**Hand-over after the visit to a florists' wholesaler**

They supply flower shops and market stalls and want floral scissors under their own label: two short blades crossing at a pivot, a closed loop on each for the hand. Staff cut with them for hours a day and complain of sore hands and loose pivots.

**Volume and price:** 200,000 pairs a year. A middle-priced tool: cost counts, but it must outlast the cheap pairs they now throw away.

**What it must do**
- Cut green stems up to 10 mm and woody shoots up to 5 mm, and trim leaves right at the tips.
- Take a 150 N squeeze without lasting bend, even with the hand at the far end of the loops.
- Open at least 60 degrees, to reach round foliage.
- Close empty with no more than 5 N at the loops.
- Hold its pivot setting in daily use. When it wears, the shop must be able to take up the slack with a common hand tool.

**Hand and pocket**
- Each loop at least 55 x 22 mm clear, for several fingers or the ball of the thumb.
- Staff grab the tool without looking, so either loop must suit fingers or thumb.
- It must not pinch skin on closing.
- Closed, no more than 185 mm long and 115 mm wide, for the apron pocket.
- No more than 130 g.

**Environment:** wet benches, sap, grit, and a daily wipe with disinfectant. Pairs get dropped in buckets.

**Our means:** the usual ones for a hand-tool maker. We have presses, forging, laser cutting, heat treatment, grinding and polishing, machining, injection moulding and assembly benches. Outside suppliers do castings, sintered parts, cold-formed parts, springs, plating, coating and standard hardware.

# The design

Positions are measured from the pivot with the scissors closed.

**1. Where the stem sits, and what the pivot carries**

With the edges about 6 mm off the pivot and open 35°, they cross about 15 mm ahead of it. A 5 mm shoot then touches both edges at about 22 mm, and a 10 mm stem at 28 mm. I take 20 mm as the normal hard cut and 70 mm as the middle of the grip.
- Normal hard cut: 150 × 70 / 20 = 525 N at the edge.
- Worst case, hand at 90 mm and something jammed at the heel of the edge, 11 mm out: 150 × 90 / 11 ≈ 1,230 N. The pivot carries that plus the hand, about 1.4 kN.

**2. Short blades, long loops**

The tip is 53.5 mm ahead of the pivot and the loops end 111.8 mm behind it. The leverage is 70 / 20 = 3.5 at the hard cut and 70 / 53.5 = 1.3 at the tips. Spending the 20 mm left in the length limit on the blades would put the tips at 73 mm and drop their leverage below 1. Spending it on the loops would add mass and pocket length.

There is no return spring. The hand is inside closed loops and can open them itself.

**3. One flat plate from tip to grip**

Each blade and its tang are a single plate of stainless steel 420, hardened to about 54 HRC. Forging could vary the thickness, but one thickness is enough here. The plate is 2.7 mm thick and about 22 mm wide at the pivot.

The weakest section is the tang's neck, 22 mm behind the pivot and about 8 mm deep. With 150 N at 90 mm, the stress is 150 × 68 / (2.7 × 8² / 6) ≈ 350 MPa. Even with some concentration at the curves, that is far below the yield of hardened 420, about 1,400 MPa.

The broad bevel is 16.5° and covers about 8 mm of the blade's width, which is 16 mm at the heel, so the steel wedges into a stem gradually. The honed edge is 40°, blunter so that it stands up to wood. About 42 mm is sharpened.

**4. Edges that press on each other**

Two flat blades would part under a stem. Each inner face is therefore flat round the pivot and bows 0.1 mm toward the other blade at the tip. The blades touch at the flat behind the pivot and where the edges cross, so they act as their own spring. I estimate 2 N at the loops to close empty when oiled, and a little over 5 N dry. The daily wipe takes the oil off, so before release the bow must be made shallower until a dry pair closes within 5 N. That costs edge pressure, so the tip cut must be tested with it.

**5. A pivot that can be reset and stays set**

- A rivet is the cheapest pivot, but the shop cannot take up its wear.
- A screw tapped into the far blade gets only 2.7 turns of 1 mm pitch, in steel that is then hardened, and still needs locking.
- A bolt with a lock nut does both jobs. The nut is a bought M7, 11 mm across flats, and its nylon ring holds the setting.

The bolt's square neck sits in a square hole in one blade, so bolt and nut turn with that blade and cutting does not unwind them. The neck is 7.4 mm in a 7.5 mm hole. A press fit would remove the play but leave the corners of a hard hole in standing tension.

The other blade turns on a 7.22 mm journal in a 7.3 mm reamed hole. The journal's worst bearing pressure is 1,400 / (7.22 × 2.4) ≈ 81 MPa. The journal stops 0.3 mm short of that blade's outer face, clear of the nut. The bolt's thread starts 0.3 mm below the nut's, so the nut can follow about that much wear. A nylon washer lets the blade turn under the nut.

**6. Grip: steel where the hand squeezes, elastomer where it rests**

- A rigid plastic loop on a short tang would need solid bars 12 mm thick, which sink and form voids.
- The same short tang in elastomer would fold. At 35 mm from the pivot a 12 × 14 mm bar would see 150 × 55 / (12 × 14² / 6) ≈ 21 MPa.

So the tang runs the length of the inner bar, with about 3 to 4 mm of elastomer between it and the fingers. The elastomer is TPE of about 95 Shore A. The outer bar, about 5 mm wide, has no steel. It is meant to take only the light force of opening.

Both loops are the same part, so either suits fingers or thumb.

**7. Ends of the stroke**

Pads 92 mm behind the pivot meet when the tips have crossed by 1.2 mm. The bars bow apart to leave 13 mm between the handles at 50 mm and 8 mm at 72 mm. At the pads they pinch skin: before release a steel stop at the collars, ahead of the fingers, must replace them, and the bars stay apart to their rear ends, by a gap to be found in hand trials. That uses some of the 12 mm of spare width and puts over four times the load on the stop (92 / 20), under which an elastomer one would let the bars close again. On opening, each blade's back lands on a soft horn on the other handle's collar at 76°.

**8. Making it**

| Piece | Process | What it asks of the shape |
|---|---|---|
| Blades, 400,000 a year | Stamped from 3 mm strip, hardened, ground, polished | One outline for both, so one blanking tool with two pivot punches; rounded corners; a ramp where the wheel leaves the bevel |
| Pivot holes | Round one reamed, square one shaved in the die, both before hardening | 1.2 mm corner radii in the square |
| Handles, 400,000 a year | TPE moulded over the finished blade | Parting on the blade's inner face; 1° to 4° draft; a collar where the mould shuts on steel; a gate flat at the rear |
| Bolt | Stainless 304, cold headed, thread rolled, end turned round, passivated | Smooth journal; thread blank of 6.35 mm |

A 3.6 mm hole, a spur and a hooked end on the tang lock the elastomer on. I expect about 80 s of cooling. At 100 s a cycle, 400,000 handles take about 11,000 machine hours, so the mould needs several cavities.

**Bought:** DIN 985 M7 lock nut in A2 with its nylon ring; nylon washer 7.4 × 11 × 0.8 mm.

**9. Assembly**

1. Mould a handle on each finished blade, with the cutting edge outside the mould.
2. Stand the bolt head down in a nest and lay the square-holed half over its neck.
3. Oil the journal, the flat round the pivot and the washer.
4. Lay the other half on with the blades open, inner face to inner face.
5. Add the washer. Run the nut down until the edges press from heel to tip; do not tighten it.
6. Check that the pads meet with the tips crossed, then test the cut.

**10. Check against the brief**

The model still has the 0.1 mm bow and the pads that meet; the shallower bow, the steel stop and the bars kept apart to their rear ends are not in it yet.

| Target | Verdict |
|---|---|
| 10 mm green, 5 mm woody | To be tested; both fit on the edge at 35° |
| Cut at the tips | Geometry met: they cross by 1.2 mm; cut to be tested |
| 150 N without lasting bend | Met on the steel-cored inner bars, about 350 MPa at the neck against 1,400; open on the outer bars |
| Open 60° | Met, 76° free |
| Close empty at 5 N | Not met dry, a little over 5 N; about 2 N oiled, to be tested |
| Holds its setting | To be tested |
| Wear taken up in the shop | Met along the bolt for about 0.3 mm of wear, with an 11 mm spanner. Not met for sideways play in the round hole, which the nut cannot take up: a spare bolt with a thicker journal, fitted with the same spanner, must be added and tried on worn pairs |
| Loop 55 × 22 mm | Met, about 65 × 25 mm |
| Either loop for fingers or thumb | Met |
| No sore hands over hours of cutting | Not shown; florists must try it for full shifts |
| No pinching | Not met; only about 2 mm is left beside the pads |
| 185 × 115 mm | Met, 165.3 × about 103 mm |
| 130 g | Met, 113 g |
| Wet, sap, grit, disinfectant, drops into buckets | To be tested; hardened 420 should be wiped dry |
| Middle price | Not costed; pieces, moulding hours and assembly must be priced before release |
| Outlasts the cheap pairs | Not shown; both must be run side by side until they stop cutting |

**Trade-offs, and what stays open**
- The outer bars fold if the full 150 N is put on them from outside. This is open: the steel must be carried round through them, unless the buyer, still to be asked, confirms that hands only squeeze from inside the loops.
- The nut's setting is fine: I estimate that about 11° of slack takes the pressure off the tips.
- The bolt's full thread ends level with the top of the nylon ring; only the rounded end stands beyond it.
- The square neck's play lets bolt and nut rock by about a degree each way.
- The tang is held in the mould only at the collar. First shots must be cut open to see whether its far end has moved.
- Two short stretches of the loop, past the spur and the hook, are about 9 mm of solid elastomer and may sink a little.

design.py (build123d, millimetres) builds the pieces and their assembly, and ends with product, the parts list, where each made piece names the folder of its shop programs. Its other words: bodies: what moves as one, the first standing still; joins: how the copies of a body hold; joints: a tree, each at 0 in the pose drawn; holds_by: the pair that keeps a setting, or hand, or load; stops: copies that meet at the end of a range; order: each copy with the way it comes from, and how far; show: about six seconds of the product at work; stands: false if it is held, hung or bolted down; yearly: how many are made in a year; spec: the ratings, loads, sizes and flows of such a product.

FILE: design.py
"""Florist's scissors: two stamped blades with moulded-on elastomer loop handles, on a keyed bolt with a lock nut."""
from functools import cache
from itertools import accumulate
from math import cos, dist, radians, sin, sqrt, tan

from build123d import *


# Each half is drawn closed: pivot at the origin, tip toward +x, the blade's inner face on z = 0.
BLADE_T = 2.7  # at the pivot, ground from 3 mm strip
# The inner face is flat over the ride and bows toward the other blade from there to the tip. The blades are drawn free:
# as they close, each springs back by its set, and that presses the edges together at the one point where they cross.
SET = 0.1
TIP, TIP_R = (53.5, -0.6), 0.4  # the tips cross by 1.2
EDGE_RISE, EDGE_LENGTH = 6, 45  # from the tip to the heel
BEVEL = (43.5, 0.25, 16.5)  # the broad bevel: its length, its height at the edge, its angle
HONE = (42.5, -SET, 40)  # the cutting edge
RUN_OUT_ANGLE, RUN_OUT_R = 45, 0.5  # the ramp in which the wheel leaves the steel at the heel
SPINE_BREAK = 0.8
SPINE = [(53.5, 1.5, 3), (42.5, 10.5, 19), (-6.5, 11, 8)]  # corners: x, y, radius
THROAT, HEEL, HEEL_R = (-10, 0.5, 12), (2, -10, 20), 3
# The tang carries the grip: it runs the length of the thick inner bar and hooks round behind the stop pad
TANG = [(-22, -8, 12), (-52, -10, 100), (-102, -2, 12), (-109.5, -14, 2), (-105.5, -16, 2), (-99.5, -6, 9), (-56, -17, 60)]
# A spur roots the front of the loop on the tang
SPUR = [(-35, -17, 5), (-33, -31, 2), (-28.5, -31, 2), (-27, -15.5, 9), (-9.5, -14.5, 4)]
TANG_HOLE_AT, TANG_HOLE_D = (-30, -14), 3.6  # the elastomer keys through it

HALF_T, BAND, DRAFT = 6, 2.6, 2  # the handle's half thickness, and half the band round its parting line
CREASE_R, EDGE_R = 1.5, 0.6
# Outline on the parting line: x, y, width of the bevel up to the side face
LOOP = [(-14, 0, 4), (-30, -4.5, 4.5), (-50, -6.5, 5), (-72, -4, 5), (-92, -1, 4.5), (-106, -4, 3.5), (-112, -18, 3),
        (-104, -35, 3), (-86.5, -45, 2.5), (-54.5, -51, 2), (-36, -47, 2.5), (-26.5, -34.5, 3.5), (-24, -25, 4),
        (-17.5, -18, 4), (-9, -17, 3.5), (-1, -19, 3.5)]
# Finger opening on the parting line: x, y, how far its rounded wall falls back at the side face
OPENING = [(-44, -21, 4), (-60, -20, 4), (-81, -14, 3.5), (-96.5, -11.5, 2.5), (-102.5, -19.5, 2.5), (-95.5, -32.5, 2),
           (-80, -41, 2), (-56, -46, 1.8), (-39, -39.5, 3), (-37.5, -26.5, 4)]
WALL_SWEEP = 81  # degrees of an ellipse, from the parting line to the side face
# The collar's end face, with a blunt horn on which the other blade's spine lands
FRONT, FRONT_DRAFT = [(-18, 2), (-16.5, -4.5), (-14.5, -8), (-11, -10.5), (-8.2, -13), (-7.2, -16), (-6, -21)], 4
PAD_X, PAD_LENGTH, PAD_W, PAD_DEPTH = -92, 9, 6, 5.5  # its face lies on y = 0
MARK_AT, MARK_D, MARK_W, MARK_DEPTH = (-22.5, -11.5), 3.2, 0.4, 0.2  # the ring that an ejector pin leaves
GATE_X, GATE_Y = -111.8, -18  # a small flat at the rear, where the gate is cut off

THREAD_D, PITCH = 7, 1  # M7
ROLL_D = THREAD_D - 0.65 * PITCH
BORE_D, PIVOT_PLAY = 7.3, 0.08  # reamed
JOURNAL_D = BORE_D - PIVOT_PLAY
# The bolt's neck slips into the shaved square hole: its flats turn it with the blade, and head and nut keep it there
KEY_AF, KEY_R, KEY_LENGTH, KEY_PLAY = 7.5, 1.2, 2.5, 0.1
NECK_AF, NECK_LEAD = KEY_AF - KEY_PLAY, 0.15
HEAD_D, HEAD_H, HEAD_RIM = 13, 2.8, 1.4
JOURNAL_END = 2.4  # its cone ends with the running blade, so that the nut can take up wear
THREAD_FROM = BLADE_T + PITCH
BOLT_END, CROWN_R, SHOULDER_R = 12.4, 6, 1.2  # the turned end: a crown that rounds over into the thread's full diameter
PIP_D, PIP_H = 1.4, 0.1  # at the crown's centre
THREAD_TO = BOLT_END - CROWN_R + sqrt((CROWN_R - SHOULDER_R) ** 2 - (THREAD_D / 2 - SHOULDER_R) ** 2)
WASHER_ID, WASHER_OD, WASHER_T = 7.4, 11, 0.8
NUT_AF, NUT_H, NUT_HEX_H, NUT_THREAD, NUT_CHAMFER = 11, 7.5, 4, 4.7, 0.5  # DIN 985 M7
COLLAR_D, COLLAR_R, COLLAR_MOUTH, COLLAR_LIP, RING_D = 10.8, 1, 8.6, 0.4, 9.4

OPEN = 15
OPEN_MOST = 88  # the spines land on the collars' soft horns at 76, and a hard spread of the hand squeezes these by 3 mm
LEAN, NUT_TURN, PIVOT_HEIGHT = -19, 18, 33.3


def edge_point(back):
    """The place on the cutting edge so far back from the tip."""
    return TIP[0] - back * cos(radians(EDGE_RISE)), TIP[1] - back * sin(radians(EDGE_RISE))


OUTLINE = [(*TIP, TIP_R), *SPINE, THROAT, *TANG, *SPUR, HEEL, (*edge_point(EDGE_LENGTH), HEEL_R)]
TANG_END = min(x for x, _, _ in TANG)


def bow():
    """The inner face seen from the edge, from the pivot to the tip."""
    return Edge.make_tangent_arc((0, 0), (1, 0), (TIP[0], -SET))


def spine_path():
    """The blade's back, from the nose to past the shoulder."""
    with BuildLine() as path:
        FilletPolyline([corner[:2] for corner in SPINE], radius=SPINE[1][2])
    return path.wire()


@cache
def plain_blade():
    """A blade without its pivot hole."""
    path = spine_path()
    with BuildPart() as blade:
        with BuildSketch(Plane.XY.offset(-SET)):
            with BuildLine():
                FilletPolyline([c[:2] for c in OUTLINE], radius=[c[2] for c in OUTLINE], close=True)
            make_face()
            with Locations(TANG_HOLE_AT):
                Circle(TANG_HOLE_D / 2, mode=Mode.SUBTRACT)
        extrude(amount=BLADE_T + SET, dir=(0, 0, 1))
        # inner face
        with BuildSketch(Plane.XZ):
            with BuildLine():
                add(bow())
                Polyline(bow() @ 1, (TIP[0], -1), (TANG_END, -1), (TANG_END, 0), bow() @ 0)
            make_face()
        extrude(amount=TIP[0], both=True, mode=Mode.SUBTRACT)
        # broad bevel and honed edge
        for grind in BEVEL, HONE:
            with BuildSketch(wheel_plane(*grind)):
                rise = Vector(-2 * BLADE_T, 0).rotate(Axis.Z, -RUN_OUT_ANGLE)
                Polygon(rise, (0, 0), (TIP[0], 0), (TIP[0], rise.Y), align=None)
                fillet(vertices().sort_by_distance((0, 0))[0], RUN_OUT_R)
            extrude(amount=TIP[0] / 2, both=True, mode=Mode.SUBTRACT)
        # broken corner of the spine
        with BuildSketch(Plane(path @ 0 + (0, 0, BLADE_T), (path % 0).rotate(Axis.Z, 90), path % 0)):
            Polygon((-0.5, -SPINE_BREAK - 0.5), (SPINE_BREAK + 0.5, 0.5), (-0.5, 0.5), align=None)
        sweep(path=path, mode=Mode.SUBTRACT)
    return blade.part


def wheel_plane(length, foot, angle):
    """Across a bevel where it runs out: x along the edge, y square to the bevel."""
    return Plane(Pos(*edge_point(length), foot) * Rot(Z=EDGE_RISE) * Rot(X=90 + angle))


@cache
def make_running_blade():
    with BuildPart() as blade:
        add(plain_blade())
        Hole(BORE_D / 2)
    return blade.part


@cache
def make_keyed_blade():
    with BuildPart() as blade:
        add(plain_blade())
        with BuildSketch():
            RectangleRounded(KEY_AF, KEY_AF, KEY_R)
        extrude(amount=BLADE_T, both=True, mode=Mode.SUBTRACT)
    return blade.part


def contour(rows, z, inset, closed=False):
    """The smooth outline through rows at height z, each row moved to its left by inset(its width)."""
    spots = [Vector(x, y, z) for x, y, _ in rows]
    steps = [0, *accumulate(dist(a[:2], b[:2]) for a, b in zip(rows, rows[1:] + rows[:closed]))]
    base = Edge.make_spline(spots, periodic=closed, parameters=steps)
    moved = [p + base.tangent_at(p).rotate(Axis.Z, 90) * inset(row[2]) for p, row in zip(spots, rows)]
    curve = Edge.make_spline(moved, periodic=closed, parameters=steps)
    return Face(Wire([curve] if closed else [curve, Edge.make_line(curve @ 1, curve @ 0)]))


@cache
def handle_half():
    """The handle from its parting plane up to one side face, without the tang's room."""
    lean, last = tan(radians(DRAFT)), radians(WALL_SWEEP)
    with BuildPart() as half:
        # band and bevel
        loft([contour(LOOP, 0, lambda w: 0), contour(LOOP, BAND, lambda w: BAND * lean), contour(LOOP, HALF_T, lambda w: w)], ruled=True)
        fillet([e for e in edges() if e.length > 100 and e.center().Z > 1], CREASE_R)
        # end face of the collar
        with BuildSketch():
            with BuildLine():
                Spline(FRONT)
                Polyline(FRONT[-1], (5, FRONT[-1][1]), (5, FRONT[0][1]), FRONT[0])
            make_face()
        extrude(amount=HALF_T + 1, dir=(-tan(radians(FRONT_DRAFT)), 0, 1), mode=Mode.SUBTRACT)
        fillet([e for e in faces().sort_by(Axis.X)[-1].edges() if e.center().Z > 0.1], EDGE_R)
        # flat for the gate
        split(bisect_by=Plane.YZ.offset(GATE_X))
        # finger opening
        slices = []
        for turn in (radians(a) for a in range(0, 90, 17)):
            z, share = HALF_T * sin(turn) / sin(last), (1 - cos(turn)) / (1 - cos(last))
            slices.append(contour(OPENING, z, lambda w: -(w - HALF_T * lean) * share - z * lean, closed=True))
        loft(slices, mode=Mode.SUBTRACT)
        # stop pad
        with BuildPart():
            with BuildSketch():
                with Locations((PAD_X, -PAD_DEPTH / 2)):
                    Rectangle(PAD_LENGTH, PAD_DEPTH)
            extrude(amount=PAD_W / 2, taper=DRAFT / 2)
            fillet([e for e in edges() if e.center().Z > 0.1], EDGE_R)
        # ejector mark
        with BuildSketch(Plane.XY.offset(HALF_T)):
            with Locations(MARK_AT):
                Circle(MARK_D / 2)
                Circle(MARK_D / 2 - MARK_W, mode=Mode.SUBTRACT)
        extrude(amount=-MARK_DEPTH, mode=Mode.SUBTRACT)
    return half.part


@cache
def make_handle():
    with BuildPart() as handle:
        add(handle_half())
        mirror(about=Plane.XY)
        add(plain_blade(), mode=Mode.SUBTRACT)
    return handle.part


def bolt_end():
    """The rounded end's profile as r, z: the pip's foot, where crown and shoulder blend, and the thread's crest."""
    centre, shoulder = Vector(0, BOLT_END - CROWN_R), Vector(THREAD_D / 2 - SHOULDER_R, THREAD_TO)
    foot = centre + (PIP_D / 2, sqrt(CROWN_R ** 2 - PIP_D ** 2 / 4))
    return foot, centre + (shoulder - centre).normalized() * CROWN_R, shoulder + (SHOULDER_R, 0)


def make_pivot_bolt():
    journal, root, crest, seat = JOURNAL_D / 2, ROLL_D / 2, THREAD_D / 2, -BLADE_T
    foot, blend, rim = bolt_end()
    with BuildPart() as bolt:
        with BuildSketch(Plane.XZ):
            with BuildLine():
                TangentArc((0, seat - HEAD_H), (HEAD_D / 2, seat - HEAD_RIM), tangent=(1, 0))
                Polyline((HEAD_D / 2, seat - HEAD_RIM), (HEAD_D / 2, seat), (journal, seat), (journal, JOURNAL_END),
                         (root, BLADE_T), (root, THREAD_FROM), (crest, THREAD_FROM), rim)
                RadiusArc(blend, rim, SHOULDER_R)
                RadiusArc(foot, blend, CROWN_R)
                Polyline(foot, (PIP_D / 2, BOLT_END + PIP_H), (0, BOLT_END + PIP_H), (0, seat - HEAD_H))
            make_face()
        revolve(axis=Axis.Z)
        with BuildSketch(Plane.XY.offset(seat)):
            RectangleRounded(NECK_AF, NECK_AF, KEY_R)
        extrude(amount=KEY_LENGTH)
        fillet(faces(Select.LAST).sort_by(Axis.Z)[-1].outer_wire().edges(), NECK_LEAD)
    return bolt.part


def make_thrust_washer():
    with BuildPart() as washer:
        with BuildSketch():
            Circle(WASHER_OD / 2)
            Circle(WASHER_ID / 2, mode=Mode.SUBTRACT)
        extrude(amount=WASHER_T)
    return washer.part


def make_lock_nut():
    flat, bore, lip = NUT_AF / 2, THREAD_D / 2, NUT_H - COLLAR_LIP
    with BuildPart() as nut:
        with BuildSketch(Plane.XZ):
            Polygon((bore, NUT_CHAMFER), (bore + NUT_CHAMFER, 0), (COLLAR_D / 2, 0), (flat + 1, NUT_CHAMFER), (flat + 1, NUT_HEX_H - NUT_CHAMFER),
                    (COLLAR_D / 2, NUT_HEX_H), (COLLAR_D / 2, NUT_H), (COLLAR_MOUTH / 2, NUT_H), (COLLAR_MOUTH / 2, lip), (RING_D / 2, lip),
                    (RING_D / 2, NUT_THREAD), (bore, NUT_THREAD), align=None)
            fillet(vertices().group_by(Axis.Y)[-1].sort_by(Axis.X)[-1], COLLAR_R)  # the rolled collar
        revolve(axis=Axis.Z)
        with BuildSketch():
            RegularPolygon(flat, 6, major_radius=False)
        extrude(amount=NUT_H, mode=Mode.INTERSECT)
    return nut.part


def make_nylon_ring():
    """The lock nut's insert, which grips the thread and keeps the setting."""
    with BuildPart() as ring:
        with BuildSketch(Plane.XY.offset(NUT_THREAD)):
            Circle(RING_D / 2)
            Circle(THREAD_D / 2, mode=Mode.SUBTRACT)
        extrude(amount=NUT_H - COLLAR_LIP - NUT_THREAD)
    return ring.part


if __name__ == "__main__":
    near = Pos(Z=PIVOT_HEIGHT) * Rot(X=90) * Rot(Z=LEAN)
    keyed = near * Rot(Z=-OPEN)
    far = keyed * Rot(X=180)
    nut = near * Pos(Z=BLADE_T + WASHER_T) * Rot(Z=NUT_TURN)
    assembly = Compound(children=[
        far * make_keyed_blade(),  # Keyed blade-1
        near * make_running_blade(),  # Running blade-1
        far * make_handle(),  # Handle-1
        near * make_handle(),  # Handle-2
        keyed * make_pivot_bolt(),  # Pivot bolt-1
        near * Pos(Z=BLADE_T) * make_thrust_washer(),  # Thrust washer-1
        nut * make_lock_nut(),  # Lock nut-1
        nut * make_nylon_ring(),  # Nylon ring-1
    ])

TURQUOISE = "#5fbccb plastic"
NUT = "DIN 985 M7 nylon-insert lock nut, A2"
MOULDED_ON = {"from": [-1, 0, 0.5], "travel": 100}  # not slid on: the handle is moulded in place round the tang
product = {
    "name": "Florist's scissors",
    "yearly": 200000,
    "pieces": {
        "Keyed blade": {"folder": "keyed_blade", "material": "stainless steel 420", "finish": "stainless steel"},
        "Running blade": {"folder": "running_blade", "material": "stainless steel 420", "finish": "stainless steel"},
        # a firm grip grade, 95 Shore A: the hand squeezes the steel-cored inner bars, and the thin outer bars give to it
        "Handle": {"folder": "handle", "material": "TPE", "finish": TURQUOISE},
        "Pivot bolt": {"folder": "pivot_bolt", "material": "stainless steel 304", "finish": "stainless steel",
                       "threads": [{"male": True, "d": THREAD_D, "pitch": PITCH, "from": [0, 0, THREAD_FROM], "to": [0, 0, THREAD_TO]}]},
        "Thrust washer": {"bought": f"nylon washer {WASHER_ID} x {WASHER_OD} x {WASHER_T}", "material": "PA6", "finish": "black plastic", "grams": 0.05},
        "Lock nut": {"bought": NUT, "material": "stainless steel 304", "finish": "stainless steel", "grams": 3,
                     "threads": [{"male": False, "d": THREAD_D, "pitch": PITCH, "from": [0, 0, NUT_CHAMFER], "to": [0, 0, NUT_THREAD]}]},
        # the ring comes fitted in the nut; its bore is undersize and the bolt forms a thread in it
        "Nylon ring": {"bought": NUT, "material": "PA6", "finish": "#1c2f78 plastic", "grams": 0.1},
    },
    # the washer is not keyed, and may turn with either half
    "bodies": {"keyed half": ["Keyed blade-1", "Handle-1", "Pivot bolt-1", "Thrust washer-1", "Lock nut-1", "Nylon ring-1"],
               "running half": ["Running blade-1", "Handle-2"]},
    "joins": [["Handle-1", "Keyed blade-1", "overmould"], ["Handle-2", "Running blade-1", "overmould"]],
    "joints": [{"name": "open", "type": "hinge", "on": "keyed half", "moves": "running half", "at": [0, 0, PIVOT_HEIGHT],
                "axis": [0, -1, 0], "range": [-OPEN, OPEN_MOST - OPEN], "holds_by": ["Keyed blade-1", "Running blade-1"]}],
    "stops": [{"joint": "open", "at": -OPEN, "between": ["Handle-2", "Handle-1"]},
              {"joint": "open", "at": OPEN_MOST - OPEN, "between": ["Running blade-1", "Handle-1"]},
              {"joint": "open", "at": OPEN_MOST - OPEN, "between": ["Handle-2", "Keyed blade-1"]}],
    "order": [{"put": ["Pivot bolt-1"]},  # head down in a nest
              {"group": "keyed half", "steps": [{"put": ["Keyed blade-1"]}, {"put": ["Handle-1"], **MOULDED_ON}]},
              {"put": ["@keyed half"], "from": [0, -1, 0], "travel": 25},
              {"group": "running half", "steps": [{"put": ["Running blade-1"]}, {"put": ["Handle-2"], **MOULDED_ON}]},
              # journal, ride and washer get a drop of white mineral oil
              {"put": ["@running half"], "from": [0, -1, 0], "travel": 25},
              {"put": ["Thrust washer-1"], "from": [0, -1, 0], "travel": 20},
              # the nut is not tightened, but run down until the edges press on each other from heel to tip
              {"put": ["Lock nut-1", "Nylon ring-1"], "from": [0, -1, 0], "travel": 20}],
    "show": [{"move": {"open": 35}, "seconds": 1.2}, {"move": {"open": -OPEN}, "seconds": 1}, {"move": {"open": 25}, "seconds": 1},
             {"move": {"open": -OPEN}, "seconds": 0.8}, {"move": {"open": 25}, "seconds": 0.8}, {"move": {"open": -OPEN}, "seconds": 0.7},
             {"move": {"open": 0}, "seconds": 0.6}],
    "stands": False,
    "spec": {"grams": 113, "loads": [{"joint": "open", "newtons": 150}]},
}
